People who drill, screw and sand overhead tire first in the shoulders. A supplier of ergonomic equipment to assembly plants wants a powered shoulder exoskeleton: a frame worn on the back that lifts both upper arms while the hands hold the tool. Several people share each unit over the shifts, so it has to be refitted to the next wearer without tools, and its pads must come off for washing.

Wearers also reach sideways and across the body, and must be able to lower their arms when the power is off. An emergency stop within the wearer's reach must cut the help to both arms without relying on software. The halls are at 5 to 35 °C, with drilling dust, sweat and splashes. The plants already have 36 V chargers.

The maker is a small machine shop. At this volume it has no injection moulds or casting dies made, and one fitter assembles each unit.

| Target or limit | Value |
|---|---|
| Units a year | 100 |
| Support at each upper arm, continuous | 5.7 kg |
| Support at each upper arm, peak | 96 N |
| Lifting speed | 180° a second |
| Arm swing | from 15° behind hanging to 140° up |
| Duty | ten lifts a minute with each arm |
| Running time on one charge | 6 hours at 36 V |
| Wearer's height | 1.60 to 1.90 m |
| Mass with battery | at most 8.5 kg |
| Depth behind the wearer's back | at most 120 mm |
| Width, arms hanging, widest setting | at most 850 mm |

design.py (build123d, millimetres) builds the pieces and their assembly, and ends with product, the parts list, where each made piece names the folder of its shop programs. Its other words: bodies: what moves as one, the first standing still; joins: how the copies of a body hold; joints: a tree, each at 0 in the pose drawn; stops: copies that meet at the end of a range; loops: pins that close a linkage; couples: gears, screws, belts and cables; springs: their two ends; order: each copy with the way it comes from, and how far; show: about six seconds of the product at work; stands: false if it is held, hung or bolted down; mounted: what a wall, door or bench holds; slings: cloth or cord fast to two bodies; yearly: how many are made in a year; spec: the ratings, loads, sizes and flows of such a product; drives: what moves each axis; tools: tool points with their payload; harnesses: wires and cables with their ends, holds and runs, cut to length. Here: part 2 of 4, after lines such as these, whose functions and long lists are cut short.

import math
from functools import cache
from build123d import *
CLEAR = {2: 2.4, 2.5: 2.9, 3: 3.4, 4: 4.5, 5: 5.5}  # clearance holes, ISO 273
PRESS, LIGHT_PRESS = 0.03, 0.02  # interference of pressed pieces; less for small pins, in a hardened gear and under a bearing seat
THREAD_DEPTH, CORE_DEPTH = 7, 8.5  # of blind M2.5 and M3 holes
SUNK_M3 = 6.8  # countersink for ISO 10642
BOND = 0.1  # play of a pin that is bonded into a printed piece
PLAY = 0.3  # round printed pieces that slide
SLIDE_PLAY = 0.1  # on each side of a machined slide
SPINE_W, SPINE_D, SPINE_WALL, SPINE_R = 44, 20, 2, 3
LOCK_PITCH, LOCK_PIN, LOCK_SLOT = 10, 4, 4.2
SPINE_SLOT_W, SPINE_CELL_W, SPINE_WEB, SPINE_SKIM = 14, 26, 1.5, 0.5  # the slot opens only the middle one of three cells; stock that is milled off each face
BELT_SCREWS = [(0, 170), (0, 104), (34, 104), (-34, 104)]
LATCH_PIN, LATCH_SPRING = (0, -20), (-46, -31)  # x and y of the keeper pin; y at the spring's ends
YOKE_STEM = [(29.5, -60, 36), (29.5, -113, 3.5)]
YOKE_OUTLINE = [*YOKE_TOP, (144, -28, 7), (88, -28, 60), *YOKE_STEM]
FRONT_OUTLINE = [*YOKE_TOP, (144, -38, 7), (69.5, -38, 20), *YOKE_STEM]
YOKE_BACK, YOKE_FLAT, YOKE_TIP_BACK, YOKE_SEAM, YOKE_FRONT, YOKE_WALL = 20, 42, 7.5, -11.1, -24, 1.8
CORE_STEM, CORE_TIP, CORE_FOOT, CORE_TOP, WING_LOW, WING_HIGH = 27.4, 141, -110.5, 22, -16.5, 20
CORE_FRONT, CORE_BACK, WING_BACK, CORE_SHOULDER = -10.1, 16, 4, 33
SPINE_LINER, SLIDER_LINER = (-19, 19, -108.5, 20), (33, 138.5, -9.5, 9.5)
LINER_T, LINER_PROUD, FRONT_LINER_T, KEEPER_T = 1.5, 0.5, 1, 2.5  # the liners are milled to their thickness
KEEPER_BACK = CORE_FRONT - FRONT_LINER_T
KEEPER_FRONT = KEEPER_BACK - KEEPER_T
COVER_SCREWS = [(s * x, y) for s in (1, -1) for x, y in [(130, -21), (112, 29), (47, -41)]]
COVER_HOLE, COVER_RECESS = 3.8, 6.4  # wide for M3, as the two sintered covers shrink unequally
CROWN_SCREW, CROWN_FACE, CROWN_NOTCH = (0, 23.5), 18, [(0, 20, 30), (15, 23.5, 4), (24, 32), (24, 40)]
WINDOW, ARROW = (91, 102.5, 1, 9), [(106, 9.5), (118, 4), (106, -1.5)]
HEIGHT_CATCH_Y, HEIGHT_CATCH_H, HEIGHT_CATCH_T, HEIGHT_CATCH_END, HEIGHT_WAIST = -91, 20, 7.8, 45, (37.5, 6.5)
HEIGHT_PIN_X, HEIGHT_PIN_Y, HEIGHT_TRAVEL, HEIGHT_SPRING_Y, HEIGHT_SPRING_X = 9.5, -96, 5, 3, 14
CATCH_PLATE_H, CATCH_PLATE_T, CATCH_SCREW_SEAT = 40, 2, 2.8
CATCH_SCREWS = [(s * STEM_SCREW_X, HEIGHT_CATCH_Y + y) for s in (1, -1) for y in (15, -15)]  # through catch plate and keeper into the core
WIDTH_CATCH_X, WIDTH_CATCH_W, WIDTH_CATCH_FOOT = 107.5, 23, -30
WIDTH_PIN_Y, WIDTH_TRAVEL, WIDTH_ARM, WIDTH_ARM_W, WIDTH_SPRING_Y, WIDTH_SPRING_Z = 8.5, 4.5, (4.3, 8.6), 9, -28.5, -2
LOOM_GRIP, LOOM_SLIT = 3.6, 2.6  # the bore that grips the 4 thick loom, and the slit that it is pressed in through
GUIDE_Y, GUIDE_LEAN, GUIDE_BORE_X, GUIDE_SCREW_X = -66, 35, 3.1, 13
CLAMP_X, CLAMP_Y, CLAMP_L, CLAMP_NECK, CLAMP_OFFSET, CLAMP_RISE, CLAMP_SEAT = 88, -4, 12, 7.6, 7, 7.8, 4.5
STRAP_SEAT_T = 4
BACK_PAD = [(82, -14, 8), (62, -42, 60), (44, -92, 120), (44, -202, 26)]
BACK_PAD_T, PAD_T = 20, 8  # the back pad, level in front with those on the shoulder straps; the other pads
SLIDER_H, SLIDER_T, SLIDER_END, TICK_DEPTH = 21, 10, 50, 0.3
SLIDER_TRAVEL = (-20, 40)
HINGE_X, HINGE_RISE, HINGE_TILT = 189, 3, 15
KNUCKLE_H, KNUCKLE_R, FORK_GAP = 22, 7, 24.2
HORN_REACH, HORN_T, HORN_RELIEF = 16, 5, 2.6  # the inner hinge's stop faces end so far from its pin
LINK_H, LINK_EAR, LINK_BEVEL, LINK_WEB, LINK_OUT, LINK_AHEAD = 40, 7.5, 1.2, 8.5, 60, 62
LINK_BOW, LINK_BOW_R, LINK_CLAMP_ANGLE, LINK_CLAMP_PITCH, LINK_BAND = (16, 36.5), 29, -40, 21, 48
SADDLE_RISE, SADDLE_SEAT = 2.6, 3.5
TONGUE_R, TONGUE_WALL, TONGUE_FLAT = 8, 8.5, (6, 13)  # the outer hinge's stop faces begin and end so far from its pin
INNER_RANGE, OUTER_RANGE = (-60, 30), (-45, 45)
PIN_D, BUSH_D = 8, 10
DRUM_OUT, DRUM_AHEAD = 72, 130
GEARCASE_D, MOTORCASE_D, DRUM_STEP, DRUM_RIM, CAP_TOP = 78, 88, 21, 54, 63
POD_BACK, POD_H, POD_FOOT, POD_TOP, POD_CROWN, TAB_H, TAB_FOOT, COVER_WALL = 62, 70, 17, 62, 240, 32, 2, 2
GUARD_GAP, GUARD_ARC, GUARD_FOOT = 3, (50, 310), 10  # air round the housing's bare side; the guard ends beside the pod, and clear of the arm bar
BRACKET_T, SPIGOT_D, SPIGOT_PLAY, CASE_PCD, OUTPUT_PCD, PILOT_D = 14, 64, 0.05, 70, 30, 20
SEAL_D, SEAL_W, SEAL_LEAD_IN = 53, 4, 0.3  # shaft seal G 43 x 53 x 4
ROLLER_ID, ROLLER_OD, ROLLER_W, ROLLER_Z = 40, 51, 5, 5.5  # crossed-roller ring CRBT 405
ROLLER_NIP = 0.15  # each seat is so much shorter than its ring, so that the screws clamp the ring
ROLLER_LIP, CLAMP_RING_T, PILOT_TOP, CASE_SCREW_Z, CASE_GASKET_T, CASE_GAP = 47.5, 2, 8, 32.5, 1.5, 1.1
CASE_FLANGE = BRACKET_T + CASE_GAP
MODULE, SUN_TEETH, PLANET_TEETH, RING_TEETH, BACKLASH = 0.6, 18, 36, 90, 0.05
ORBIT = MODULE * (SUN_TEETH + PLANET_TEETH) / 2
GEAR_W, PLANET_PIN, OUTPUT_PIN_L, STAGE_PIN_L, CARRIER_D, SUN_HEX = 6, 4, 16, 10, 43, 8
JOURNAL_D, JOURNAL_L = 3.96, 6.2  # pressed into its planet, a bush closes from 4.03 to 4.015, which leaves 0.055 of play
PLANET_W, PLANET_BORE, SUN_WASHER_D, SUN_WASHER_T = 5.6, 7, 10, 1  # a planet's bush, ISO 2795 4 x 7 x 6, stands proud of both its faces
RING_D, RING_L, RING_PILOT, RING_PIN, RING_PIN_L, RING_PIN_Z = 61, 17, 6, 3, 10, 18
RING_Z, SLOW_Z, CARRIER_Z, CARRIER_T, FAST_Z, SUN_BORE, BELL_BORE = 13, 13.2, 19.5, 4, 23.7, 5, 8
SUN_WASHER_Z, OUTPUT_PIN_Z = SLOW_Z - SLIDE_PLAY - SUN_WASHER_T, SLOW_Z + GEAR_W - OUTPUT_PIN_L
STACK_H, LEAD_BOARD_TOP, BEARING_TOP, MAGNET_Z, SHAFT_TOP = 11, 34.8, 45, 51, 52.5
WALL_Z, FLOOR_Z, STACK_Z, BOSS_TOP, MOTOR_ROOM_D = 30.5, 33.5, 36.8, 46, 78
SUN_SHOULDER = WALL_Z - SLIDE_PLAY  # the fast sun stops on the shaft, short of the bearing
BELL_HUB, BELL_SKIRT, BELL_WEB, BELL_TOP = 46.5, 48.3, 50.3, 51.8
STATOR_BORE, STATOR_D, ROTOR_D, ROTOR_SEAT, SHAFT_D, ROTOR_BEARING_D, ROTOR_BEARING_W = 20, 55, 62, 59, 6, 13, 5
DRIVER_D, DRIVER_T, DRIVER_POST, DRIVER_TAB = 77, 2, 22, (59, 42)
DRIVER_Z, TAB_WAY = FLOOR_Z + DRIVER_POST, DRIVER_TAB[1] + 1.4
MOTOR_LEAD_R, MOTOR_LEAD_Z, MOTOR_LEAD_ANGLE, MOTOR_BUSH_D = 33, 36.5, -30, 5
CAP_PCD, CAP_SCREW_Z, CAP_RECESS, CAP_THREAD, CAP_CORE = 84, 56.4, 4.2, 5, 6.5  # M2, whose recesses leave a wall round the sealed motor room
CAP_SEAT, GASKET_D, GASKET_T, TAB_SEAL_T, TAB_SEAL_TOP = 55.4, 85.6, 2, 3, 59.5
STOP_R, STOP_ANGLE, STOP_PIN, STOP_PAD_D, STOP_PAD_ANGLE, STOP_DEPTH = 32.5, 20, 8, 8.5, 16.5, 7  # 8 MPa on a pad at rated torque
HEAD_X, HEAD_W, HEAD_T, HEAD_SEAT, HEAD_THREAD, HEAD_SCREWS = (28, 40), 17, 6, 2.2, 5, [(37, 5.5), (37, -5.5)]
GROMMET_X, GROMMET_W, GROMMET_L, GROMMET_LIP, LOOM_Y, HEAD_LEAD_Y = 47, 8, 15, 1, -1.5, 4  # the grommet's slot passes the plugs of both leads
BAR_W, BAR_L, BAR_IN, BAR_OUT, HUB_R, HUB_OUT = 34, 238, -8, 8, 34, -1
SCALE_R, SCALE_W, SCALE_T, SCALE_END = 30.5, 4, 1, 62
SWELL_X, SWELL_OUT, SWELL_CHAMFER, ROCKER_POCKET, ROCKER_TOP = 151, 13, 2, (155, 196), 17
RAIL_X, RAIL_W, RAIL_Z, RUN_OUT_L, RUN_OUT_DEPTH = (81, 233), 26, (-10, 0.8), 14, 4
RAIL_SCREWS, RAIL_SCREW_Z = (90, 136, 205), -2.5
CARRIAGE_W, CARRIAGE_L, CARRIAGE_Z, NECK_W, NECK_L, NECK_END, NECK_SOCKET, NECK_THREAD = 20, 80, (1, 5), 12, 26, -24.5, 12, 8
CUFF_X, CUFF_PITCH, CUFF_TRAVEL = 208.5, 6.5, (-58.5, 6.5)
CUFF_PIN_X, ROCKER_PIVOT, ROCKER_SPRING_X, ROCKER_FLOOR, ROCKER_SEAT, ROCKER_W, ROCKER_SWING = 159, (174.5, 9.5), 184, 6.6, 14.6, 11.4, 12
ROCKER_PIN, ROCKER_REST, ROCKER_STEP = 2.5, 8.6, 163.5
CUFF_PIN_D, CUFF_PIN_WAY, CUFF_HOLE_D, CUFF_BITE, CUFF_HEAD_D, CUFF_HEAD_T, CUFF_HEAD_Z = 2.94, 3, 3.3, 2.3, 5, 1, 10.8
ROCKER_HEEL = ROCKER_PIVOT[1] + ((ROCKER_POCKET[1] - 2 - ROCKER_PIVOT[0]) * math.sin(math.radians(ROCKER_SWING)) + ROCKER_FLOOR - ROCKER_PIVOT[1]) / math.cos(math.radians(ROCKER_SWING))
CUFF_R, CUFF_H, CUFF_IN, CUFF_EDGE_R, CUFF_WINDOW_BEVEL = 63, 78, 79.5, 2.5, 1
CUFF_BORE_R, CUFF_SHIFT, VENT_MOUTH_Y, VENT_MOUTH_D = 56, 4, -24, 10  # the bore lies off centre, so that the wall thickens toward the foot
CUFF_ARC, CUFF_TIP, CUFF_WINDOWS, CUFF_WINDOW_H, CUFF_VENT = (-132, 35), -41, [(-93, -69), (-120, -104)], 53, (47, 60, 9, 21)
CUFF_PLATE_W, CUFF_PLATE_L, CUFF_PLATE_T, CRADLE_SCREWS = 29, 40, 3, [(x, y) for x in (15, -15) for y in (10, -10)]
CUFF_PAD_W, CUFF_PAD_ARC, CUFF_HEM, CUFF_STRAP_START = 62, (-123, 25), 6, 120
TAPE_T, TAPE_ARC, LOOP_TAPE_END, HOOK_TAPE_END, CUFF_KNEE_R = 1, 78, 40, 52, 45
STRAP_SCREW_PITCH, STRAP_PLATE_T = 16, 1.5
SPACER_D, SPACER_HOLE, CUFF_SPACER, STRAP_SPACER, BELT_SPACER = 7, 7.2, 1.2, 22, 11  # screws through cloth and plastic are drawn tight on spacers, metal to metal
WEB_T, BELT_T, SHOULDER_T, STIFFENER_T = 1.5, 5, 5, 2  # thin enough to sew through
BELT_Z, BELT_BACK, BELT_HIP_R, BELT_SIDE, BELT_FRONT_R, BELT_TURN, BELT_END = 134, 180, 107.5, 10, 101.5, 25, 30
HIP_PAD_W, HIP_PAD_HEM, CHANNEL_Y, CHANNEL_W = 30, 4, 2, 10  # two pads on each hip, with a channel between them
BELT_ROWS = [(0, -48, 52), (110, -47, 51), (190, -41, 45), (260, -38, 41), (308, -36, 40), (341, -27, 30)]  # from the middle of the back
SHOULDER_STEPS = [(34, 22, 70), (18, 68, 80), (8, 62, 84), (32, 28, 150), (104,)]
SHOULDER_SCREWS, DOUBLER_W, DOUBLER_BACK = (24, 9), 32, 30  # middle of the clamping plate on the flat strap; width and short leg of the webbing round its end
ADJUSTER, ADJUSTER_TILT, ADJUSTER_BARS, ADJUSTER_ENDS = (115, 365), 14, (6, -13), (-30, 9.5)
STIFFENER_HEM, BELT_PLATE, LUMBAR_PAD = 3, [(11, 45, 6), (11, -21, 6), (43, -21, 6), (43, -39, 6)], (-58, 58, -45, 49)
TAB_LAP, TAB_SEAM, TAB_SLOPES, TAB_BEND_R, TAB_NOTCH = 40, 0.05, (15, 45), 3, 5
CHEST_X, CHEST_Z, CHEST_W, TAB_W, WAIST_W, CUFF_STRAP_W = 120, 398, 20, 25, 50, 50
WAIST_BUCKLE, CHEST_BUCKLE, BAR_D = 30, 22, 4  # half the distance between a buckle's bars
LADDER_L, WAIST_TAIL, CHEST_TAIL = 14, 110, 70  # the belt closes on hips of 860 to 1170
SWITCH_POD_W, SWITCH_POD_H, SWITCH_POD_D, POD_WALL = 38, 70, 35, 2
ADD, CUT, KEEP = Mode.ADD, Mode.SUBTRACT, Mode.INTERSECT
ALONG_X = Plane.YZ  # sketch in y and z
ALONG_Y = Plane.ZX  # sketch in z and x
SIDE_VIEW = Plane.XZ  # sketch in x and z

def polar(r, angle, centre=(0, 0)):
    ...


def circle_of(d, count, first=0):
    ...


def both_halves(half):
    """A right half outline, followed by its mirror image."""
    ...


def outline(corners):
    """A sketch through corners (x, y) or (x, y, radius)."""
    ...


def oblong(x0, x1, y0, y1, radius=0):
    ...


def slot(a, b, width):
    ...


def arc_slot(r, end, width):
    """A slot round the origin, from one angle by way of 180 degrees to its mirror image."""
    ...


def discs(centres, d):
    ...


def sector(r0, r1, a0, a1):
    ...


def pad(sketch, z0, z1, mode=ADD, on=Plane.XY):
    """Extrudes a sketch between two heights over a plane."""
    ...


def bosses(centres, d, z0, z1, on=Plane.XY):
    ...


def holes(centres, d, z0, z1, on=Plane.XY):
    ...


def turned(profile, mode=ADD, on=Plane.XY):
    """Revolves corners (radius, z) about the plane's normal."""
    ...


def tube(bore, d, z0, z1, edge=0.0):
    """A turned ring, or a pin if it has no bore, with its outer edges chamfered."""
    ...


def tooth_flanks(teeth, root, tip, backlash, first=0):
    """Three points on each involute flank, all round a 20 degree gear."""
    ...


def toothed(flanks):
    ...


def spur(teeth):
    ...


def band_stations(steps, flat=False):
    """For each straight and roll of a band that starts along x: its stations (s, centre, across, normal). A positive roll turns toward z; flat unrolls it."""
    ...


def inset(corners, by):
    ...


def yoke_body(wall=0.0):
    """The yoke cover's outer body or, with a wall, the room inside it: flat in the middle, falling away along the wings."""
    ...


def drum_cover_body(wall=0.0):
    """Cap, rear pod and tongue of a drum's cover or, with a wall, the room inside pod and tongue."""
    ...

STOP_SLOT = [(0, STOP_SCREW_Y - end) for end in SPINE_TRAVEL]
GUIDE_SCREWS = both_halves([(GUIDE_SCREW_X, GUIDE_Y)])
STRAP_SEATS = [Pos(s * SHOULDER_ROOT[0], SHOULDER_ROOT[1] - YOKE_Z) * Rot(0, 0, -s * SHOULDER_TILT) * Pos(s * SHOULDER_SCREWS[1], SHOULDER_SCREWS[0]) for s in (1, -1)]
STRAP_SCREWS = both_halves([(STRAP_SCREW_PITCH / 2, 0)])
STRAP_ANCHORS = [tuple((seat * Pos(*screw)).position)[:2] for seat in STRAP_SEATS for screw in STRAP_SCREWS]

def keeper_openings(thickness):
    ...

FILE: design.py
def make_front_liner():
    x, y = SPINE_W / 2 - 0.1, SLIDER_H / 2 - 0.15
    with BuildPart() as liner:
        pad(outline(both_halves([(x, CORE_TOP, 2), (x, y, 0.5), (CORE_TIP, y, 2), (CORE_TIP, -y, 2), (x, -y, 0.5), (x, CORE_FOOT, 2)])), 0, FRONT_LINER_T)
        keeper_openings(FRONT_LINER_T)
        holes(GUIDE_SCREWS, CLEAR[2.5], 0, FRONT_LINER_T)
    return liner.part


def make_spine_liner():
    x0, x1, y0, y1 = SPINE_LINER
    with BuildPart() as liner:
        pad(oblong(x0 + 0.2, x1 - 0.2, y0 + 0.2, y1 - 0.2, 4), 0, LINER_T)
        pad(slot(*STOP_SLOT, 6.6), 0, LINER_T, CUT)
    return liner.part


def make_slider_liner():
    x0, x1, y0, y1 = SLIDER_LINER
    with BuildPart() as liner:
        pad(oblong(x0 + 0.2, x1 - 0.2, y0 + 0.2, y1 - 0.2, 4), 0, LINER_T)
        pad(oblong(WINDOW[0], WIDTH_CATCH_X + LOCK_PIN, WINDOW[2], y1 + 2, 1.5), 0, LINER_T, CUT)
    return liner.part


def make_yoke_cover():
    with BuildPart() as room:
        add(yoke_body(YOKE_WALL))
        holes(COVER_SCREWS, 8, KEEPER_BACK, YOKE_BACK)
        pad(oblong(-CORE_STEM, CORE_STEM, CROWN_NOTCH[0][1] - YOKE_WALL, 40), CORE_BACK, YOKE_BACK, CUT)
        for x, side in ((s * WIDTH_CATCH_X, side) for s in (1, -1) for side in (1, -1)):  # ribs that guide each width catch by its button and its arm
            button, arm = (x + side * (width / 2 + PLAY) for width in (WIDTH_CATCH_W, WIDTH_ARM_W))
            pad(oblong(button, button + side * YOKE_WALL, WIDTH_CATCH_FOOT, WING_LOW - PLAY), YOKE_SEAM, YOKE_BACK, CUT)
            pad(oblong(arm, arm + side * YOKE_WALL, WING_LOW, 0), WIDTH_ARM[0], YOKE_BACK, CUT)
    with BuildPart() as arrows:
        for s in (1, -1):
            pad(outline([(s * x, y) for x, y in ARROW]), 0, YOKE_BACK)
        add(yoke_body(0.8), mode=CUT)
    with BuildPart() as cover:
        add(yoke_body())
        add(room.part, mode=CUT)
        add(arrows.part, mode=CUT)
        for s in (1, -1):
            pad(oblong(s * WINDOW[0], s * WINDOW[1], *WINDOW[2:], 1), 0, YOKE_BACK, CUT)
            pad(oblong(s * WIDTH_CATCH_X - WIDTH_CATCH_W / 2 - PLAY, s * WIDTH_CATCH_X + WIDTH_CATCH_W / 2 + PLAY, -40, -15, 1), YOKE_SEAM, YOKE_BACK, CUT)
            pad(oblong(s * CORE_TIP, s * 150, -SLIDER_H / 2 - 0.6, SLIDER_H / 2 + 0.6), YOKE_SEAM, 0.6, CUT)
        pad(oblong(-SPINE_W / 2 - 0.6, SPINE_W / 2 + 0.6, -120, 40), YOKE_SEAM, SPINE_D / 2 + 0.6, CUT)
        pad(outline(both_halves(CROWN_NOTCH)), CROWN_FACE, YOKE_BACK, CUT)  # the crown is a lug set back from the face
        holes(COVER_SCREWS, 4, KEEPER_BACK, KEEPER_BACK + 7)
        holes([CROWN_SCREW], 7, CROWN_FACE, YOKE_BACK)
        holes([CROWN_SCREW], CLEAR[3], CORE_BACK, YOKE_BACK)
    return cover.part


def make_front_cover():
    floor = YOKE_FRONT + YOKE_WALL
    with BuildPart() as cover:
        pad(inset(FRONT_OUTLINE, 0), YOKE_SEAM, YOKE_FRONT)
        fillet(cover.edges().group_by(Axis.Z)[0], 2)
        pad(inset(YOKE_OUTLINE, YOKE_WALL), YOKE_SEAM, floor, CUT)
        pad(oblong(-40, 40, -120, HEIGHT_CATCH_Y + CATCH_PLATE_H / 2 + PLAY), YOKE_FRONT, YOKE_SEAM, CUT)  # it ends above the catch plate
        bosses(COVER_SCREWS, 9, floor, KEEPER_FRONT)
        holes(COVER_SCREWS, COVER_RECESS, YOKE_FRONT, KEEPER_FRONT - 2.5)
        holes(COVER_SCREWS, COVER_HOLE, YOKE_FRONT, YOKE_SEAM)
        for s, seat in zip((1, -1), STRAP_SEATS):
            pad(oblong(s * (CORE_TIP - 16), s * 155, CLAMP_Y + CLAMP_OFFSET - 11, CLAMP_Y + CLAMP_OFFSET + 11, 6), YOKE_FRONT, YOKE_SEAM, CUT)  # way out for the loom
            pad(oblong(-13.5, 13.5, -16, 5.2, 5), YOKE_FRONT + 1, YOKE_FRONT - STRAP_SEAT_T, on=Plane(seat))
        holes(STRAP_ANCHORS, SPACER_D + 2 * PLAY, floor, YOKE_FRONT - STRAP_SEAT_T)  # the straps' spacers pass freely to the keeper
    return cover.part


def make_catch_plate():  # its channel guides the height catches and keeps their pins in the spine; its tail stands behind the back pad
    x, floor = YOKE_STEM[0][0], YOKE_FRONT + CATCH_PLATE_T
    top, foot = (HEIGHT_CATCH_Y + s * CATCH_PLATE_H / 2 for s in (1, -1))
    with BuildPart() as plate:
        pad(outline(both_halves([(x, top, 1), (x, foot, 3.5), (SPINE_W / 2, foot - 12, 10), (SPINE_W / 2, BACK_PAD[-1][1] + 14, 10)])), YOKE_FRONT, KEEPER_FRONT)
        pad(oblong(-x, x, BACK_PAD[-1][1], foot), floor, KEEPER_FRONT, CUT)
        pad(oblong(-x, x, HEIGHT_CATCH_Y - HEIGHT_CATCH_H / 2 - PLAY, HEIGHT_CATCH_Y + HEIGHT_CATCH_H / 2 + PLAY), floor, KEEPER_FRONT, CUT)
        holes(CATCH_SCREWS, CLEAR[2.5], YOKE_FRONT, KEEPER_FRONT)
        holes(CATCH_SCREWS, 5, YOKE_FRONT, YOKE_FRONT + CATCH_SCREW_SEAT)
    return plate.part


def make_height_catch():
    y, z = HEIGHT_CATCH_H / 2, HEIGHT_CATCH_T / 2
    with BuildPart() as catch:
        pad(oblong(YOKE_STEM[0][0] + HEIGHT_TRAVEL + 0.5, HEIGHT_CATCH_END, -y - 1, y + 1), -6, 6)  # button
        fillet(catch.edges(), 2)
        pad(oblong(HEIGHT_TRAVEL + 0.5, HEIGHT_CATCH_END - 5, -y, y, 1), -z, z)
        holes([(HEIGHT_WAIST[0], s * (y + 1)) for s in (1, -1)], HEIGHT_WAIST[1], -6, 6)  # waist
        holes([(HEIGHT_PIN_X, HEIGHT_PIN_Y - HEIGHT_CATCH_Y)], LOCK_PIN + BOND, -z, z)
        holes([(HEIGHT_SPRING_Y, 0)], 5.5, 0, HEIGHT_SPRING_X, ALONG_X)
    return catch.part


def make_width_catch():
    x, top = WIDTH_CATCH_W / 2, WING_LOW - WIDTH_TRAVEL - PLAY
    with BuildPart() as catch:
        pad(outline([(WIDTH_CATCH_FOOT, YOKE_SEAM + PLAY, 1.5), (top, YOKE_SEAM + PLAY), (top, WIDTH_ARM[0]), (top + 1.4, WIDTH_ARM[0]), (top + 1.4, 11, 1), (WIDTH_CATCH_FOOT, 11, 2)]), -x, x, on=ALONG_X)
        pad(oblong(-WIDTH_ARM_W / 2, WIDTH_ARM_W / 2, top - 5, WIDTH_PIN_Y + 4.5, 3), *WIDTH_ARM)
        holes([(0, WIDTH_PIN_Y)], LOCK_PIN + BOND, *WIDTH_ARM)
        holes([(WIDTH_SPRING_Z, 0)], 4.5, WIDTH_SPRING_Y, top, ALONG_Y)
    return catch.part


GUIDE_BORES = Plane((0, 0, 0), x_dir=(1, 0, 0), z_dir=(0, *polar(1, -GUIDE_LEAN)))


def make_loom_guide():
    with BuildPart() as guide:
        pad(oblong(0.5 - SPINE_SLOT_W / 2, SPINE_SLOT_W / 2 - 0.5, -3.5, 3.5, 2), -10, 9, on=GUIDE_BORES)
        pad(oblong(-GUIDE_SCREW_X - 4, GUIDE_SCREW_X + 4, -4, 5, 3), -KEEPER_T, -KEEPER_T - 2.5)
        holes(both_halves([(GUIDE_BORE_X, 0)]), LOOM_GRIP, -11, 14, GUIDE_BORES)
        for x in (GUIDE_BORE_X, -GUIDE_BORE_X):
            pad(oblong(x - LOOM_SLIT / 2, x + LOOM_SLIT / 2, -4, 0), -11, 14, CUT, GUIDE_BORES)
        holes(both_halves([(GUIDE_SCREW_X, 0)]), CLEAR[2.5], 0, -8)
    return guide.part


def make_loom_clamp():  # on a slider its neck is the end stop too
    x, y, top = CLAMP_L / 2, CLAMP_NECK / 2, CLAMP_RISE + 3.8
    with BuildPart() as clamp:
        pad(slot((y - x, 0), (x - y, 0), CLAMP_NECK), 0, top)
        pad(oblong(-x, x, -y, CLAMP_OFFSET + 3.8, 1.2), CLAMP_RISE - 3.8, top)
        holes([(CLAMP_OFFSET, CLAMP_RISE)], LOOM_GRIP, -x, x, ALONG_X)
        pad(oblong(-x, x, CLAMP_OFFSET - LOOM_SLIT / 2, CLAMP_OFFSET + LOOM_SLIT / 2), CLAMP_RISE, top, CUT)
        holes([(0, 0)], CLEAR[3], 0, top)
        pad(slot((0, -y), (0, 0), 6.2), CLAMP_SEAT, top, CUT)
    return clamp.part


# ---------------------------------------------------------------- shoulder links
def swung(corner, angle):
    return polar(corner[1], angle + 90, polar(corner[0], angle))


def slider_plan():
    """The bar, its round nose, and two horns on whose flat faces the link's sides come to lie: 50 N at the cuff put 8 MPa on them."""
    reach, t = KNUCKLE_R + HORN_RELIEF, SLIDER_T / 2
    lead = math.degrees(math.asin((LINK_EAR - HORN_RELIEF) / reach))
    with BuildSketch() as plan:
        with BuildLine():
            for s, end in zip((-1, 1), INNER_RANGE):
                root = swung((polar(reach, lead)[0], s * LINK_EAR), end)
                RadiusArc(polar(KNUCKLE_R, end + s * lead), root, s * HORN_RELIEF)
                Polyline(root, swung((HORN_REACH, s * LINK_EAR), end), swung((HORN_REACH, s * (LINK_EAR + HORN_T)), end), (-HORN_REACH, s * t), (-HINGE_X, s * t), (-HINGE_X, 0))
            CenterArc((0, 0), KNUCKLE_R, INNER_RANGE[0] - lead, INNER_RANGE[1] - INNER_RANGE[0] + 2 * lead)
        make_face()
        for s, end in zip((-1, 1), INNER_RANGE):
            for corner, radius in ((swung((HORN_REACH, s * (LINK_EAR + HORN_T)), end), 3), ((-HORN_REACH, s * t), 10)):
                fillet(plan.vertices().sort_by_distance((*corner, 0))[0], radius)
    return plan.sketch


KNUCKLE_PLANE = Plane(Pos(0, 0, HINGE_RISE) * Rot(0, -HINGE_TILT, 0))
SLIDER_SETTINGS = range(SLIDER_TRAVEL[0], SLIDER_TRAVEL[1] + 1, LOCK_PITCH)


def make_right_slider():
    h, t, slope = SLIDER_H / 2, SLIDER_T / 2, math.tan(math.radians(HINGE_TILT))
    top, foot = (polar(KNUCKLE_H / 2, HINGE_TILT + a, polar(HORN_REACH, HINGE_TILT, (0, HINGE_RISE))) for a in (90, -90))
    with BuildPart() as slider:
        pad(outline([(SLIDER_END - HINGE_X, -h, 3), (foot[0] - (foot[1] + h) / slope, -h), foot, top, (top[0] - (top[1] - h) / slope, h), (SLIDER_END - HINGE_X, h, 3)]), -2 * HORN_REACH, 2 * HORN_REACH, on=SIDE_VIEW)
        pad(slider_plan(), -HINGE_X, HINGE_X, KEEP, KNUCKLE_PLANE)
        holes([(0, 0)], PIN_D, -KNUCKLE_H, KNUCKLE_H, KNUCKLE_PLANE)
        for step in SLIDER_SETTINGS:
            x, tick = WIDTH_CATCH_X - HINGE_X - step, (WINDOW[0] + WINDOW[1]) / 2 - HINGE_X - step
            pad(slot((x, WIDTH_PIN_Y - 0.2), (x, h + 1), LOCK_SLOT), -t, t, CUT, SIDE_VIEW)
            pad(slot((tick, 2), (tick, 4.5), 1.2), t - TICK_DEPTH, t, CUT, SIDE_VIEW)
        holes([(CLAMP_X - HINGE_X, CLAMP_Y)], 3, -t, t, SIDE_VIEW)
    return slider.part


def make_left_slider():
    with BuildPart() as slider:
        add(make_right_slider())
        mirror(about=Plane.YZ, mode=Mode.REPLACE)
    return slider.part


LINK_PINS = [(0, 0), (LINK_OUT, LINK_AHEAD)]
LINK_CLAMP_SEAT = Plane((*polar(LINK_BOW_R, LINK_CLAMP_ANGLE, LINK_BOW), 0), x_dir=(0, 0, 1), z_dir=(*polar(-1, LINK_CLAMP_ANGLE), 0))
LINK_CLAMP_SCREWS = both_halves([(LINK_CLAMP_PITCH / 2, 0)])


def make_link():
    e, inner, side, end = LINK_EAR, LINK_BOW[0] + LINK_BOW_R, LINK_OUT + TONGUE_FLAT[1], LINK_AHEAD + TONGUE_R
    ear = [(side, LINK_AHEAD - 5, 5), (LINK_OUT + 5, end, TONGUE_R), (LINK_OUT - 5, end, TONGUE_R), (inner, LINK_AHEAD - TONGUE_R, 10)]
    plan = [(-e, -e, e - 0.1), (inner + 9, -e, inner + 9 - HORN_REACH), (inner + 9, LINK_BAND, 5.5), (side, LINK_BAND, 3), *ear, (inner, e, LINK_BOW_R), (-e, e, e - 0.1)]
    with BuildPart() as link:
        pad(outline(plan), -LINK_H / 2, LINK_H / 2)
        chamfer(link.edges().filter_by(Axis.Z, reverse=True), LINK_BEVEL)
        pad(oblong(-10, LINK_WEB, -10, 10), -FORK_GAP / 2, FORK_GAP / 2, CUT)
        pad(oblong(inner - 5, side + 1, LINK_AHEAD - TONGUE_WALL, end + 1), -FORK_GAP / 2, FORK_GAP / 2, CUT)
        holes(LINK_PINS, BUSH_D, -LINK_H / 2, LINK_H / 2)
        holes(LINK_CLAMP_SCREWS, 3, 1, -13, LINK_CLAMP_SEAT)
    return link.part


def make_link_clamp():
    x = LINK_CLAMP_PITCH / 2 + 4
    with BuildPart() as clamp:
        pad(outline(both_halves([(5, SADDLE_RISE + 4, 3), (6, SADDLE_SEAT), (x, SADDLE_SEAT, 1), (x, -1)])), -4.5, 4.5, on=SIDE_VIEW)
        pad(discs([(0, LINK_BOW_R)], 2 * LINK_BOW_R), -x, x, KEEP, ALONG_X)
        pad(slot((0, -2), (0, SADDLE_RISE), LOOM_GRIP), -5, 5, CUT, SIDE_VIEW)
        holes(LINK_CLAMP_SCREWS, CLEAR[3], -1, SADDLE_SEAT)
    return clamp.part


def make_hinge_pin():
    r, groove = PIN_D / 2 - 0.02, -LINK_H - 0.2
    with BuildPart() as pin:  # groove for DIN 6799 6
        turned([(0, 2.2), (5.2, 2.2), (6, 1.4), (6, 0), (r, 0, 0.5), (r, groove), (3, groove), (3, groove - 0.75), (r, groove - 0.75), (r, groove - 2.3), (r - 0.5, groove - 2.8), (0, groove - 2.8)])
    return pin.part


# ---------------------------------------------------------------- drum
TONGUE = (DRUM_AHEAD - LINK_AHEAD, LINK_OUT - DRUM_OUT)
CASE_SCREWS, PLANETS = circle_of(CASE_PCD, 4, 45), circle_of(2 * ORBIT, 3)
DRIVER_POSTS, CAP_SCREWS = circle_of(CASE_PCD, 3, 60), circle_of(CAP_PCD, 3, 60)
STOP_PADS = [polar(STOP_R, a) for a in (90 - STOP_PAD_ANGLE, 270 + STOP_PAD_ANGLE)]
HEAD_POCKET = (HEAD_X[0] - 0.2, GROMMET_X + GROMMET_W / 2 + GROMMET_LIP + 0.2, -HEAD_W / 2 - 0.2, HEAD_W / 2 + 0.2)
MOTOR_WAY = Pos(0, 0, MOTOR_LEAD_Z) * Rot(0, 0, MOTOR_LEAD_ANGLE) * ALONG_X.location  # z runs out through the housing's wall, into the pod
KEYWAY_FLOOR = GEARCASE_D / 2 - RING_PIN_L - SLIDE_PLAY


def bracket_neck():
    """The tongue has a round nose, and two flats that come to lie on the wall of the link's fork: 50 N at the cuff put 10 MPa on them."""
    flats = [swung((TONGUE_WALL, s * along), end) for s, end in zip((-1, 1), OUTER_RANGE) for along in TONGUE_FLAT[::s]]
    flank = math.atan2(flats[2][1], flats[2][0]) - math.acos(TONGUE_R / math.hypot(*flats[2]))
    tongue = [(TONGUE[0] + x, TONGUE[1] + z, *radius) for x, z, *radius in (*flats[:2], (TONGUE_R / math.cos(flank), 0, TONGUE_R), *flats[2:])]
    return outline([*tongue, (POD_BACK - COVER_WALL, tongue[-1][1], 4.2), (55, BRACKET_T), (34, BRACKET_T), (34, 0), (54, 0, 4.2), (60, tongue[0][1], 2.5)])


def grommet_slot(more=0.0):
    return slot(*((GROMMET_X, s * (GROMMET_L - GROMMET_W) / 2) for s in (1, -1)), GROMMET_W + 2 * more)


def make_drum_bracket():
    seat = ROLLER_Z + ROLLER_W - ROLLER_NIP
    with BuildPart() as bracket:
        with BuildSketch() as ring:
            Circle(GEARCASE_D / 2)
            Rectangle(50, KNUCKLE_H, align=(Align.MIN, Align.CENTER))
            fillet([v for v in ring.vertices() if 30 < v.X < 45], 5.5)
        extrude(amount=BRACKET_T)
        pad(bracket_neck(), -KNUCKLE_H / 2, KNUCKLE_H / 2, on=SIDE_VIEW)
        holes([TONGUE], PIN_D, -KNUCKLE_H, KNUCKLE_H, SIDE_VIEW)
        for d, z in ((ROLLER_LIP, 0), (ROLLER_OD, ROLLER_Z), (SPIGOT_D, seat)):
            holes([(0, 0)], d, z, BRACKET_T)
        holes([(0, 0)], SEAL_D, 0, SEAL_W)
        pad(arc_slot(STOP_R, 90 - STOP_PAD_ANGLE, STOP_PAD_D), 0, STOP_DEPTH, CUT)
        pad(oblong(*HEAD_POCKET, 2.2), -1, HEAD_T, CUT)
        pad(grommet_slot(), 0, BRACKET_T, CUT)
        holes(CASE_SCREWS, 4, 0, BRACKET_T)
        holes(HEAD_SCREWS, 2, HEAD_T, HEAD_T + HEAD_THREAD)
        holes(HEAD_SCREWS, 1.6, HEAD_T, HEAD_T + HEAD_THREAD + 1)
    return bracket.part


def make_drive_housing():
    gear, motor, room, spigot, seat, lip = GEARCASE_D / 2, MOTORCASE_D / 2, MOTOR_ROOM_D / 2, (SPIGOT_D - SPIGOT_PLAY) / 2, STATOR_BORE / 2 - 0.03, ROLLER_Z + ROLLER_W + CLAMP_RING_T
    with BuildPart() as housing:
        turned([(RING_D / 2, lip + 0.4), (RING_D / 2 + 0.4, lip), (spigot - 0.3, lip), (spigot, lip + 0.3), (spigot, CASE_FLANGE), (gear - 0.5, CASE_FLANGE), (gear, CASE_FLANGE + 0.5), (gear, DRUM_STEP),
                (motor - 2, DRUM_STEP), (motor, DRUM_STEP + 2), (motor, DRUM_RIM), (room, DRUM_RIM), (room, FLOOR_Z), (seat + 2, FLOOR_Z), (seat + 2, STACK_Z), (seat, STACK_Z), (seat, BOSS_TOP),
                (5.5, BOSS_TOP), (5.5, BEARING_TOP), (ROTOR_BEARING_D / 2, BEARING_TOP), (ROTOR_BEARING_D / 2, WALL_Z + 0.3), (ROTOR_BEARING_D / 2 + 0.3, WALL_Z), (RING_D / 2, WALL_Z)])
        holes(CASE_SCREWS, CLEAR[4], BRACKET_T, FLOOR_Z)
        holes(CASE_SCREWS, 7.5, CASE_SCREW_Z, FLOOR_Z)
        holes(DRIVER_POSTS, 3, FLOOR_Z - THREAD_DEPTH, FLOOR_Z)
        holes(DRIVER_POSTS, 2.5, FLOOR_Z - CORE_DEPTH, FLOOR_Z)
        holes(CAP_SCREWS, 2, DRUM_RIM - CAP_THREAD, DRUM_RIM)
        holes(CAP_SCREWS, 1.6, DRUM_RIM - CAP_CORE, DRUM_RIM)
        holes([(0, RING_PIN_Z)], RING_PIN - LIGHT_PRESS, RING_D / 2 - 1, gear, ALONG_X)
        holes([(0, 0)], MOTOR_BUSH_D, room - 1, motor, Plane(MOTOR_WAY))
    return housing.part


def ring_gaps():
    return tooth_flanks(RING_TEETH, MODULE * (RING_TEETH / 2 - 0.9), MODULE * (RING_TEETH / 2 + 1.25), -BACKLASH, 180 / RING_TEETH)

def make_ring_gear():  # its pilot slips into the housing and is turned until the keyway finds the pin; only then is it pressed home
    seat, pilot, step = RING_D / 2 + PRESS, (RING_D - SPIGOT_PLAY) / 2, RING_L - RING_PILOT
    with BuildPart() as ring:
        turned([(0, 0), (seat - 0.4, 0), (seat, 0.4), (seat, step - 0.5), (pilot, step), (pilot, RING_L - 0.4), (pilot - 0.4, RING_L), (0, RING_L)])
        pad(toothed(ring_gaps()), 0, RING_L, CUT)
        pad(slot((0, RING_PIN_Z - RING_Z - 0.5), (0, RING_L + 1), RING_PIN + SLIDE_PLAY), KEYWAY_FLOOR, RING_D, CUT, ALONG_X)
    return ring.part


def make_planet():
    with BuildPart() as planet:
        pad(spur(PLANET_TEETH), 0, PLANET_W)
        holes([(0, 0)], PLANET_BORE, 0, PLANET_W)
    return planet.part


def make_fast_sun():
    with BuildPart() as sun:
        pad(spur(SUN_TEETH), 0, GEAR_W)
        bosses([(0, 0)], BELL_BORE, GEAR_W, SUN_SHOULDER - FAST_Z)
        holes([(0, 0)], SUN_BORE, 0, SUN_SHOULDER - FAST_Z)
    return sun.part


def make_slow_sun():
    with BuildPart() as sun:
        pad(spur(SUN_TEETH), 0, CARRIER_Z - SLOW_Z)
        with BuildSketch(Plane.XY.offset(CARRIER_Z - SLOW_Z)):
            RegularPolygon((SUN_HEX + PRESS) / 2, 6, major_radius=False)
        extrude(amount=CARRIER_T - 0.2)
    return sun.part


def make_stage_carrier():
    with BuildPart() as carrier:
        tube(0, CARRIER_D, 0, CARRIER_T, 0.3)
        with BuildSketch():
            RegularPolygon(SUN_HEX / 2, 6, major_radius=False)
        extrude(amount=CARRIER_T, mode=CUT)
        holes(PLANETS, PLANET_PIN, 0, CARRIER_T)
    return carrier.part


def make_output_carrier():
    pilot, seat, rim, foot = PILOT_D / 2, ROLLER_ID / 2, CARRIER_D / 2, ROLLER_Z + ROLLER_NIP
    with BuildPart() as carrier:
        turned([(pilot, foot + 0.4), (pilot + 0.4, foot), (seat - 0.4, foot), (seat, foot + 0.4), (seat, ROLLER_Z + ROLLER_W), (rim, ROLLER_Z + ROLLER_W),
                (rim, RING_Z - 0.3), (rim - 0.3, RING_Z), (0, RING_Z), (0, PILOT_TOP + 0.5), (pilot, PILOT_TOP + 0.5)])
        holes([(0, 0)], SUN_WASHER_D + 0.5, SUN_WASHER_Z, RING_Z)
        holes(PLANETS, PLANET_PIN, 0, RING_Z)
        holes(circle_of(OUTPUT_PCD, 6, 30), 4, 0, RING_Z)
    return carrier.part


def make_planet_pin(length, interference):
    """Hardened, and ground to a seat for its carrier and a thinner journal for the planet's bush."""
    seat, journal, step = (PLANET_PIN + interference) / 2, JOURNAL_D / 2, length - JOURNAL_L
    with BuildPart() as pin:
        turned([(0, 0), (seat - 0.2, 0), (seat, 0.4), (seat, step), (journal, step), (journal, length - 0.2), (journal - 0.2, length), (0, length)])
    return pin.part


def make_output_pin():
    return make_planet_pin(OUTPUT_PIN_L, LIGHT_PRESS)


def make_stage_pin():
    return make_planet_pin(STAGE_PIN_L, PRESS)


def make_rotor_shaft():
    sun, journal, hub, cup = (SUN_BORE + LIGHT_PRESS) / 2, SHAFT_D / 2, (BELL_BORE + PRESS) / 2, 3.05
    with BuildPart() as shaft:
        turned([(0, FAST_Z), (sun - 0.3, FAST_Z), (sun, FAST_Z + 0.6), (sun, SUN_SHOULDER), (journal - 0.1, SUN_SHOULDER), (journal, SUN_SHOULDER + 0.4), (journal, BEARING_TOP), (hub, BEARING_TOP),
                (hub, SHAFT_TOP - 0.5), (hub - 0.2, SHAFT_TOP), (cup, SHAFT_TOP), (cup, MAGNET_Z), (0, MAGNET_Z)])
    return shaft.part


def make_rotor_bell():  # its skirt is bonded into the magnet ring's iron
    bore, seat, rim = BELL_BORE / 2, ROTOR_SEAT / 2 - 0.02, ROTOR_D / 2
    with BuildPart() as bell:
        turned([(bore, BELL_HUB), (7, BELL_HUB), (7, BELL_WEB), (seat - 2, BELL_WEB), (seat - 2, BELL_SKIRT), (seat - 0.3, BELL_SKIRT), (seat, BELL_SKIRT + 0.3), (seat, BELL_WEB),
                (rim, BELL_WEB), (rim, BELL_TOP - 0.5), (rim - 0.5, BELL_TOP), (bore, BELL_TOP)])
    return bell.part


def make_ring(bore, d, height, edge=0.0):
    with BuildPart() as ring:
        tube(bore, d, 0, height, edge)
    return ring.part


def make_bearing_spacer():
    return make_ring(11, ROTOR_BEARING_D - 0.1, BEARING_TOP - WALL_Z - 2 * ROTOR_BEARING_W, 0.2)


def make_inner_spacer():  # as long as the outer one; the shaft is pressed in against it, so that no force passes the balls
    return make_ring(SHAFT_D + SLIDE_PLAY, BELL_BORE, BEARING_TOP - WALL_Z - 2 * ROTOR_BEARING_W, 0.2)


def make_clamp_ring():  # the housing's spigot springs its rim down to the bracket's ledge, which puts 900 N on the bearing's outer ring
    return make_ring(ROLLER_LIP, SPIGOT_D - 0.4, CLAMP_RING_T)


def make_case_gasket():  # sponge, which 150 N squeeze by 27%: the screws' force goes to the spigot
    with BuildPart() as gasket:
        tube(SPIGOT_D + 0.2, GEARCASE_D - 0.2, 0, CASE_GASKET_T)
        holes(CASE_SCREWS, 4.2, 0, CASE_GASKET_T)
    return gasket.part


def make_sun_washer():
    return make_ring(0, SUN_WASHER_D, SUN_WASHER_T)


def make_thrust_plate():
    return make_ring(11, RING_D - 1, WALL_Z - RING_Z - RING_L)


def gasket_outline(more=0.0):
    """It passes inside the cap's screws, which draw the cover down on the bare rim."""
    with BuildSketch() as sketch:
        Circle(GASKET_D / 2 + more)
        with PolarLocations(CAP_PCD / 2 - 1.1 + more, len(CAP_SCREWS), 60):
            RectangleRounded(6, 7 - 2 * more, 1, align=(Align.MIN, Align.CENTER), mode=CUT)
    return sketch.sketch


def make_cap_gasket():  # squeezed 30% by the cover and 25% by the driver board's tab
    with BuildPart() as gasket:
        pad(gasket_outline(), 0, GASKET_T)
        holes([(0, 0)], DRIVER_D + 0.2, 0, GASKET_T)
    return gasket.part


def make_tab_seal():  # closes the motor room over the driver board's tab, squeezed by a third
    with BuildPart() as seal:
        tube(MOTOR_ROOM_D, MOTORCASE_D, 0, TAB_SEAL_T)
        pad(oblong(0, MOTORCASE_D, -TAB_WAY / 2, TAB_WAY / 2), 0, TAB_SEAL_T, KEEP)
    return seal.part


def make_drum_guard():  # the housing gets too hot to touch; air passes through slots that are too narrow for a finger
    r, top = MOTORCASE_D / 2, DRUM_RIM - 1
    with BuildPart() as guard:
        pad(sector(r + GUARD_GAP, r + GUARD_GAP + COVER_WALL, *GUARD_ARC), GUARD_FOOT, top)
        for a in range(60, 301, 20):
            if (a - 60) % 80:
                pad(sector(r + 1, r + 2 * GUARD_GAP, a - 3, a + 3), GUARD_FOOT + 5, top - 5, CUT)
            else:  # rib that is bonded to the housing
                pad(sector(r, r + GUARD_GAP + 1, a - 1.5, a + 1.5), DRUM_STEP + 3, top)
    return guard.part


def make_drum_cover():
    room = MOTOR_ROOM_D / 2
    with BuildPart() as plug_room:
        add(drum_cover_body(COVER_WALL))
        holes([(0, 0)], MOTORCASE_D + 2 * PLAY, DRUM_RIM, CAP_TOP)
    with BuildPart() as cover:
        add(drum_cover_body())
        add(plug_room.part, mode=CUT)
        pad(gasket_outline(0.2), DRUM_RIM, CAP_SEAT, CUT)
        pad(oblong(0, MOTORCASE_D / 2 + 1, -TAB_WAY / 2, TAB_WAY / 2), DRUM_RIM, TAB_SEAL_TOP, CUT)
        turned([(0, 0), (MOTORCASE_D / 2 + PLAY, 0), (MOTORCASE_D / 2 + PLAY, DRUM_RIM), (room, DRUM_RIM), (room, CAP_TOP - 4.8), (room - 3.5, CAP_TOP - 2.7), (room - 15, CAP_TOP - COVER_WALL), (0, CAP_TOP - COVER_WALL)], CUT)
        pad(oblong(0, POD_BACK - COVER_WALL, -KNUCKLE_H / 2 - PLAY, KNUCKLE_H / 2 + PLAY), 0, POD_FOOT, CUT)
        pad(outline([(0, 0), (POD_BACK, 0), (POD_BACK, TAB_FOOT + 1.7), (POD_BACK - 2 * COVER_WALL, TAB_FOOT + 4)]), -KNUCKLE_H / 2 - PLAY, KNUCKLE_H / 2 + PLAY, CUT, SIDE_VIEW)  # over the bracket's neck
        holes(CAP_SCREWS, CLEAR[2], DRUM_RIM, CAP_TOP)
        for x, y in CAP_SCREWS:
            pad(slot((x, y), (1.1 * x, 1.1 * y), CAP_RECESS), CAP_SCREW_Z, CAP_TOP, CUT)
    return cover.part


# ---------------------------------------------------------------- arm
CUFF_HOLES = [(CUFF_PIN_X - CUFF_X - CUFF_TRAVEL[1] + k * CUFF_PITCH, 0) for k in range(round((CUFF_TRAVEL[1] - CUFF_TRAVEL[0]) / CUFF_PITCH) + 1)]
STOP_PINS, DOWEL_HOLES = [polar(STOP_R, a) for a in (STOP_ANGLE, -STOP_ANGLE)], circle_of(2 * ORBIT, 6, 30)  # half of each for either side of the body


def make_arm_bar():
    y, sides = BAR_W / 2, [(x, RAIL_SCREW_Z) for x in RAIL_SCREWS]
    with BuildPart() as bar:
        with BuildSketch(Plane.XY.offset(BAR_IN)) as plan:
            Circle(HUB_R)
            RectangleRounded(BAR_L, BAR_W, 4, align=(Align.MIN, Align.CENTER))
            fillet([v for v in plan.vertices() if 10 < v.X < HUB_R], 12)
        extrude(amount=SWELL_OUT - BAR_IN)
        pad(oblong(-HUB_R, SWELL_X, -HUB_R, HUB_R), BAR_OUT, SWELL_OUT, CUT)
        chamfer(bar.edges().group_by(Axis.Z)[-1], SWELL_CHAMFER)
        holes([(0, 0)], GEARCASE_D + 4, HUB_OUT, SWELL_OUT)
        tube(0, CARRIER_D, BAR_IN + 1, ROLLER_Z, SEAL_LEAD_IN)  # the seal runs on this boss
        bosses([(0, 0)], PILOT_D - 0.03, ROLLER_Z, PILOT_TOP)
        with Locations(Plane.XY.offset(BAR_IN).rotated((180, 0, 0))), PolarLocations(OUTPUT_PCD / 2, 6):
            CounterSinkHole(CLEAR[4] / 2, 4.5, counter_sink_angle=90)
        holes(STOP_PINS, STOP_PIN - PRESS, BAR_IN, HUB_OUT)
        holes(DOWEL_HOLES, PLANET_PIN + SLIDE_PLAY, OUTPUT_PIN_Z, ROLLER_Z)  # the planets' pins stop here, and key the bar to their carrier
        pad(arc_slot(SCALE_R, SCALE_END, SCALE_W + 0.2), HUB_OUT - SCALE_T, HUB_OUT, CUT)  # the encoder's scale lies sunk, facing the bracket
        pad(oblong(*RAIL_X, -RAIL_W / 2, RAIL_W / 2, 3.5), BAR_IN, RAIL_Z[1], CUT)
        pad(oblong(RAIL_X[0] - RUN_OUT_L, RAIL_X[0] + RUN_OUT_L, -CARRIAGE_W / 2 + 1, CARRIAGE_W / 2 - 1, 3.5), BAR_IN, BAR_IN + RUN_OUT_DEPTH, CUT)  # the pocket runs out above the rail
        pad(oblong(RAIL_X[0] + 1, RAIL_X[1] - 1, -CARRIAGE_W / 2 - 0.2, CARRIAGE_W / 2 + 0.2, 3.5), BAR_IN, CARRIAGE_Z[1] + SLIDE_PLAY, CUT)
        for start, floor in ((ROCKER_POCKET[0], ROCKER_REST), (ROCKER_STEP, ROCKER_FLOOR)):
            pad(oblong(start, ROCKER_POCKET[1], -ROCKER_W / 2 - PLAY, ROCKER_W / 2 + PLAY, 3.2), floor, SWELL_OUT, CUT)
        holes([(CUFF_PIN_X, 0)], CUFF_PIN_WAY, 0, SWELL_OUT)  # guides the cuff pin and takes its load
        for fit, side in ((-LIGHT_PRESS, -y), (SLIDE_PLAY, y)):
            holes([ROCKER_PIVOT], ROCKER_PIN + fit, 0, side, SIDE_VIEW)
        holes(sides, CLEAR[2.5], -y, y, SIDE_VIEW)
        for s in (1, -1):
            holes(sides, 5, s * y, s * (y - 2.5), SIDE_VIEW)
    return bar.part


def make_cuff_rail():
    y = RAIL_W / 2 - 0.05
    with BuildPart() as rail:
        pad(oblong(RAIL_X[0] + 0.2, RAIL_X[1] - 0.2, -y, y, 3.5), *RAIL_Z)
        pad(oblong(CUFF_X + CUFF_TRAVEL[0] - NECK_L / 2, CUFF_X + CUFF_TRAVEL[1] + NECK_L / 2, -NECK_W / 2 - SLIDE_PLAY, NECK_W / 2 + SLIDE_PLAY, 3.2), *RAIL_Z, CUT)
        for s in (1, -1):
            for d, depth in ((2.5, 7.2), (2.05, 8.2)):
                holes([(x, RAIL_SCREW_Z) for x in RAIL_SCREWS], d, s * y, s * (y - depth), SIDE_VIEW)
    return rail.part


def make_cuff_carriage():
    with BuildPart() as carriage:
        pad(oblong(NECK_L / 2 + 1 - CARRIAGE_L, NECK_L / 2 + 1, -CARRIAGE_W / 2, CARRIAGE_W / 2, 3.5), *CARRIAGE_Z)
        pad(oblong(-NECK_L / 2, NECK_L / 2, -NECK_W / 2, NECK_W / 2, 3.5), NECK_END, CARRIAGE_Z[0])
        holes(CUFF_HOLES, CUFF_HOLE_D, CARRIAGE_Z[1] - 3, CARRIAGE_Z[1])
        holes(STRAP_SCREWS, 4, NECK_END, NECK_END + NECK_THREAD)
        holes(STRAP_SCREWS, 3.3, NECK_END, NECK_END + NECK_THREAD + 2)
    return carriage.part


def make_cuff_pin():
    r, head, tip, under, top = CUFF_PIN_D / 2, CUFF_HEAD_D / 2, CARRIAGE_Z[1] - CUFF_BITE, CUFF_HEAD_Z - CUFF_HEAD_T / 2, CUFF_HEAD_Z + CUFF_HEAD_T / 2
    with BuildPart() as pin:
        turned([(0, tip), (r - 0.3, tip), (r, tip + 0.3), (r, under), (head, under), (head, top - 0.2), (head - 0.2, top), (0, top)])
    return pin.part


def make_cuff_rocker():
    nose, tail, y = ROCKER_POCKET[0] + 1, ROCKER_POCKET[1] - 2, ROCKER_W / 2
    side = [(nose, ROCKER_REST), (ROCKER_STEP + 4, ROCKER_REST), (ROCKER_PIVOT[0] - 2, ROCKER_FLOOR + 0.4), (ROCKER_PIVOT[0], ROCKER_FLOOR + 0.4), (tail, ROCKER_HEEL),
            (tail, SWELL_OUT), (ROCKER_SPRING_X - 1, ROCKER_TOP, 10), (nose + 10, SWELL_OUT), (nose, SWELL_OUT)]
    with BuildPart() as rocker:
        pad(outline(side), -y, y, on=SIDE_VIEW)
        pad(oblong(nose, tail, -y, y, 3), 0, ROCKER_TOP, KEEP)
        holes([ROCKER_PIVOT], ROCKER_PIN + 0.2, -y, y, SIDE_VIEW)
        for d, low in ((CUFF_PIN_WAY, ROCKER_REST), (CUFF_HEAD_D, CUFF_HEAD_Z - CUFF_HEAD_T)):  # T-slot that lifts the cuff pin by its head
            pad(slot((nose - 1, 0), (CUFF_PIN_X + PLAY, 0), d + 2 * PLAY), low, CUFF_HEAD_Z + CUFF_HEAD_T, CUT)
        holes([(ROCKER_SPRING_X, 0)], 5.6, 0, ROCKER_SEAT)
    return rocker.part


NECK_FACE = Plane((CUFF_IN + NECK_END, 0, 0), x_dir=(0, 0, 1), z_dir=(-1, 0, 0))


def cuff_plate_outline(more=0.0):
    return oblong(-CUFF_PLATE_L / 2 - more, CUFF_PLATE_L / 2 + more, -CUFF_PLATE_W / 2 - more, CUFF_PLATE_W / 2 + more, 4 + more)


def make_cuff_plate():  # it is clamped on the carriage's neck metal to metal, and carries the cradle on four screws that stand well apart
    with BuildPart() as plate:
        pad(cuff_plate_outline(), 0, CUFF_PLATE_T)
        holes(STRAP_SCREWS, CLEAR[4], 0, CUFF_PLATE_T)
        with Locations(*((x, y, CUFF_PLATE_T) for x, y in CRADLE_SCREWS)):
            CounterSinkHole(CLEAR[3] / 2, SUNK_M3 / 2, counter_sink_angle=90)
    return plate.part


def make_cuff_cradle():
    h, foot = CUFF_H / 2, CUFF_IN + NECK_END + NECK_SOCKET
    with BuildPart() as cradle:
        pad(sector(CUFF_BORE_R - 10, CUFF_R, *CUFF_ARC), -h, h)
        pad(outline([(40, -46), (foot, -13, 10), (foot, 13, 10), (52, 33)]), -h, h)  # foot
        holes([(-CUFF_SHIFT, 0)], 2 * CUFF_BORE_R, -h, h)
        pad(outline([(CUFF_TIP, -h, 9), (34, -h, 20), (foot + 1, 10 - h), (foot + 1, h - 10), (34, h, 20), (CUFF_TIP, h, 9)]), -70, 70, KEEP, SIDE_VIEW)
        outside = cradle.edges().filter_by(lambda e: math.hypot(e.center().X, e.center().Y) > CUFF_R - 0.1)
        fillet(outside.filter_by(lambda e: abs(e.center().Z) > h - 12 or e.center().X < CUFF_TIP + 1), CUFF_EDGE_R)
        for angles in CUFF_WINDOWS:
            pad(sector(CUFF_BORE_R - 5, CUFF_R + 5, *angles), -CUFF_WINDOW_H / 2, CUFF_WINDOW_H / 2, CUT)
            chamfer(cradle.edges(Select.LAST).filter_by(lambda e: math.hypot(e.center().X, e.center().Y) > CUFF_R - 0.1), CUFF_WINDOW_BEVEL)
        for s in (1, -1):
            pad(oblong(*CUFF_VENT[:2], s * CUFF_VENT[2], s * CUFF_VENT[3], 3), 18, 70, CUT, SIDE_VIEW)
            holes([(VENT_MOUTH_Y, s * sum(CUFF_VENT[2:]) / 2)], VENT_MOUTH_D, 0, sum(CUFF_VENT[:2]) / 2, ALONG_X)  # the vent's mouth in the bore
        pad(oblong(-NECK_L / 2 - 0.15, NECK_L / 2 + 0.15, -NECK_W / 2 - 0.15, NECK_W / 2 + 0.15, 3.5), 0, -NECK_SOCKET, CUT, NECK_FACE)
        pad(cuff_plate_outline(PLAY), 0, 10, CUT, NECK_FACE)
        holes(CRADLE_SCREWS, 4, 0, -6, NECK_FACE)
    return cradle.part


def strap_plate_outline(more=0.0):
    return oblong(-20 - more, 20 + more, -5 - more, 5 + more, 3 + more)


def make_strap_plate():
    with BuildPart() as plate:
        pad(strap_plate_outline(), 0, STRAP_PLATE_T)
        holes(STRAP_SCREWS, CLEAR[4], 0, STRAP_PLATE_T)
    return plate.part


# ---------------------------------------------------------------- coil springs, drawn as the room they take when fitted
def make_latch_spring():
    return make_ring(2.2, 3, LATCH_SPRING[1] - LATCH_SPRING[0])


def make_height_spring():
    return make_ring(4, 5, 2 * HEIGHT_SPRING_X)


def make_width_spring():
    return make_ring(3.1, 4, WING_LOW - WIDTH_SPRING_Y)


def make_rocker_spring():
    return make_ring(3, 4, ROCKER_SEAT - ROCKER_FLOOR)


# ---------------------------------------------------------------- textiles
FOLD_R = (BAR_D + WEB_T) / 2


def hip_steps(inward, first, last):
    """Steps of a band that follows the belt round a hip, so far inside it, between two straights."""
    return [(first, 90, BELT_HIP_R - inward), (BELT_SIDE, BELT_TURN, BELT_FRONT_R - inward), (last,)]


STIFFENER_FACE = BELT_T / 2 + STIFFENER_T
STIFFENER_IN, HIP_TAPE_IN, HIP_PAD_IN = STIFFENER_FACE - STIFFENER_T / 2, STIFFENER_FACE + TAPE_T / 2, STIFFENER_FACE + TAPE_T + PAD_T / 2
BELT_STEPS, STIFFENER_STEPS = hip_steps(0, BELT_BACK / 2, BELT_END), hip_steps(STIFFENER_IN, BELT_BACK / 2, BELT_END - STIFFENER_HEM)
STIFFENER_ROWS = [(s, low + STIFFENER_HEM, high - STIFFENER_HEM) for s, low, high in BELT_ROWS]
HIP_TAPE_STEPS, HIP_PAD_STEPS = (hip_steps(inward, HIP_PAD_HEM, HIP_PAD_HEM) for inward in (HIP_TAPE_IN, HIP_PAD_IN))
_, HIP_SIDE, _, HIP_NORMAL = band_stations(BELT_STEPS)[2][-1]
WAIST_OUT, WAIST_HEM = (BELT_T + WEB_T) / 2, 3  # the webbing laps the belt by 78, and is box-stitched through it to the stiffener
WAIST_ROOT = Plane(HIP_SIDE - HIP_NORMAL * WAIST_OUT - Vector(0, 0, WAIST_HEM), x_dir=(0, 0, 1), z_dir=HIP_NORMAL)
WAIST_CURVE = [(WAIST_HEM, BELT_TURN, BELT_FRONT_R + WAIST_OUT), (BELT_END + 2, 25, 55), (SWITCH_POD_W + 4, 65 - BELT_TURN, 40)]  # the switch pod sits on the last straight, clear of the buckle's travel
WAIST_FRONT = WAIST_ROOT.from_local_coords(band_stations(WAIST_CURVE)[-1][-1][1])
(_, POD_START, _, POD_NORMAL), *_, (_, POD_END, _, _) = band_stations(WAIST_CURVE)[-2]
WAIST_STEPS = [*WAIST_CURVE, (WAIST_FRONT.X - WAIST_BUCKLE, -180, FOLD_R), (WAIST_TAIL,)]
SHOULDER_Y = STRAP_SEAT_T + WEB_T + SHOULDER_T / 2 - YOKE_FRONT
DOUBLER_R = (SHOULDER_T + WEB_T) / 2
DOUBLER_STEPS = [(DOUBLER_BACK, 180, DOUBLER_R), (SHOULDER_STEPS[0][0], -SHOULDER_STEPS[0][1], SHOULDER_STEPS[0][2] - DOUBLER_R), (SHOULDER_STEPS[1][0] / 2,)]
CHEST_Y = SHOULDER_Y + band_stations(SHOULDER_STEPS)[-1][-1][1].Z
CHEST_STEPS = [(CHEST_X - CHEST_BUCKLE, -180, FOLD_R), (CHEST_TAIL,)]
# The tab leaves the strap's front face, goes round the adjuster's bar, and comes back under itself
(TAB_IN_COS, TAB_IN_SIN), (TAB_OUT_COS, TAB_OUT_SIN) = (polar(1, slope) for slope in TAB_SLOPES)
TAB_IN = (DOUBLER_R + WEB_T + TAB_SEAM - FOLD_R * TAB_IN_COS - TAB_BEND_R * (1 - TAB_IN_COS)) / TAB_IN_SIN
TAB_OUT = (DOUBLER_R + FOLD_R * TAB_OUT_COS - TAB_BEND_R * (1 - TAB_OUT_COS)) / TAB_OUT_SIN
TAB_STEPS = [(TAB_LAP + 2, TAB_SLOPES[0], TAB_BEND_R), (TAB_IN, 180 - TAB_SLOPES[0] + TAB_SLOPES[1], FOLD_R), (TAB_OUT, -TAB_SLOPES[1], TAB_BEND_R), (TAB_LAP,)]
TAB_TOP = ADJUSTER_BARS[0] + (TAB_BEND_R - FOLD_R) * TAB_IN_SIN + TAB_IN * TAB_IN_COS + TAB_STEPS[0][0]
CUFF_STRAP_R, CUFF_LAP_R, CUFF_PAD_R = CUFF_BORE_R - WEB_T / 2, CUFF_BORE_R + 2 * TAPE_T + WEB_T / 2, CUFF_BORE_R - WEB_T - TAPE_T - PAD_T / 2
CUFF_RUN = math.sqrt(2 ** 2 + (CUFF_LAP_R - CUFF_KNEE_R) ** 2 - (CUFF_STRAP_R - CUFF_KNEE_R) ** 2)
CUFF_KNEE = math.degrees(math.atan2(CUFF_RUN, CUFF_STRAP_R - CUFF_KNEE_R) + math.atan2(2, CUFF_LAP_R - CUFF_KNEE_R))
# The strap's free end steps out over the other, and closes on it with hook-and-loop tape
CUFF_STRAP_STEPS = [(CUFF_HEM, 180 + CUFF_STRAP_START, CUFF_STRAP_R), (CUFF_RUN, CUFF_KNEE, CUFF_KNEE_R), (2, 180 - CUFF_KNEE - HOOK_TAPE_END, CUFF_LAP_R), (CUFF_HEM,)]
CUFF_PAD_STEPS = [(CUFF_HEM, CUFF_PAD_ARC[1] - CUFF_PAD_ARC[0], CUFF_PAD_R), (CUFF_HEM,)]
SHOULDER_HOLES = [(SHOULDER_SCREWS[0], SHOULDER_SCREWS[1] + x) for x, _ in STRAP_SCREWS]
BELT_HOLES = [(x, y - BELT_Z) for x, y in BELT_SCREWS]
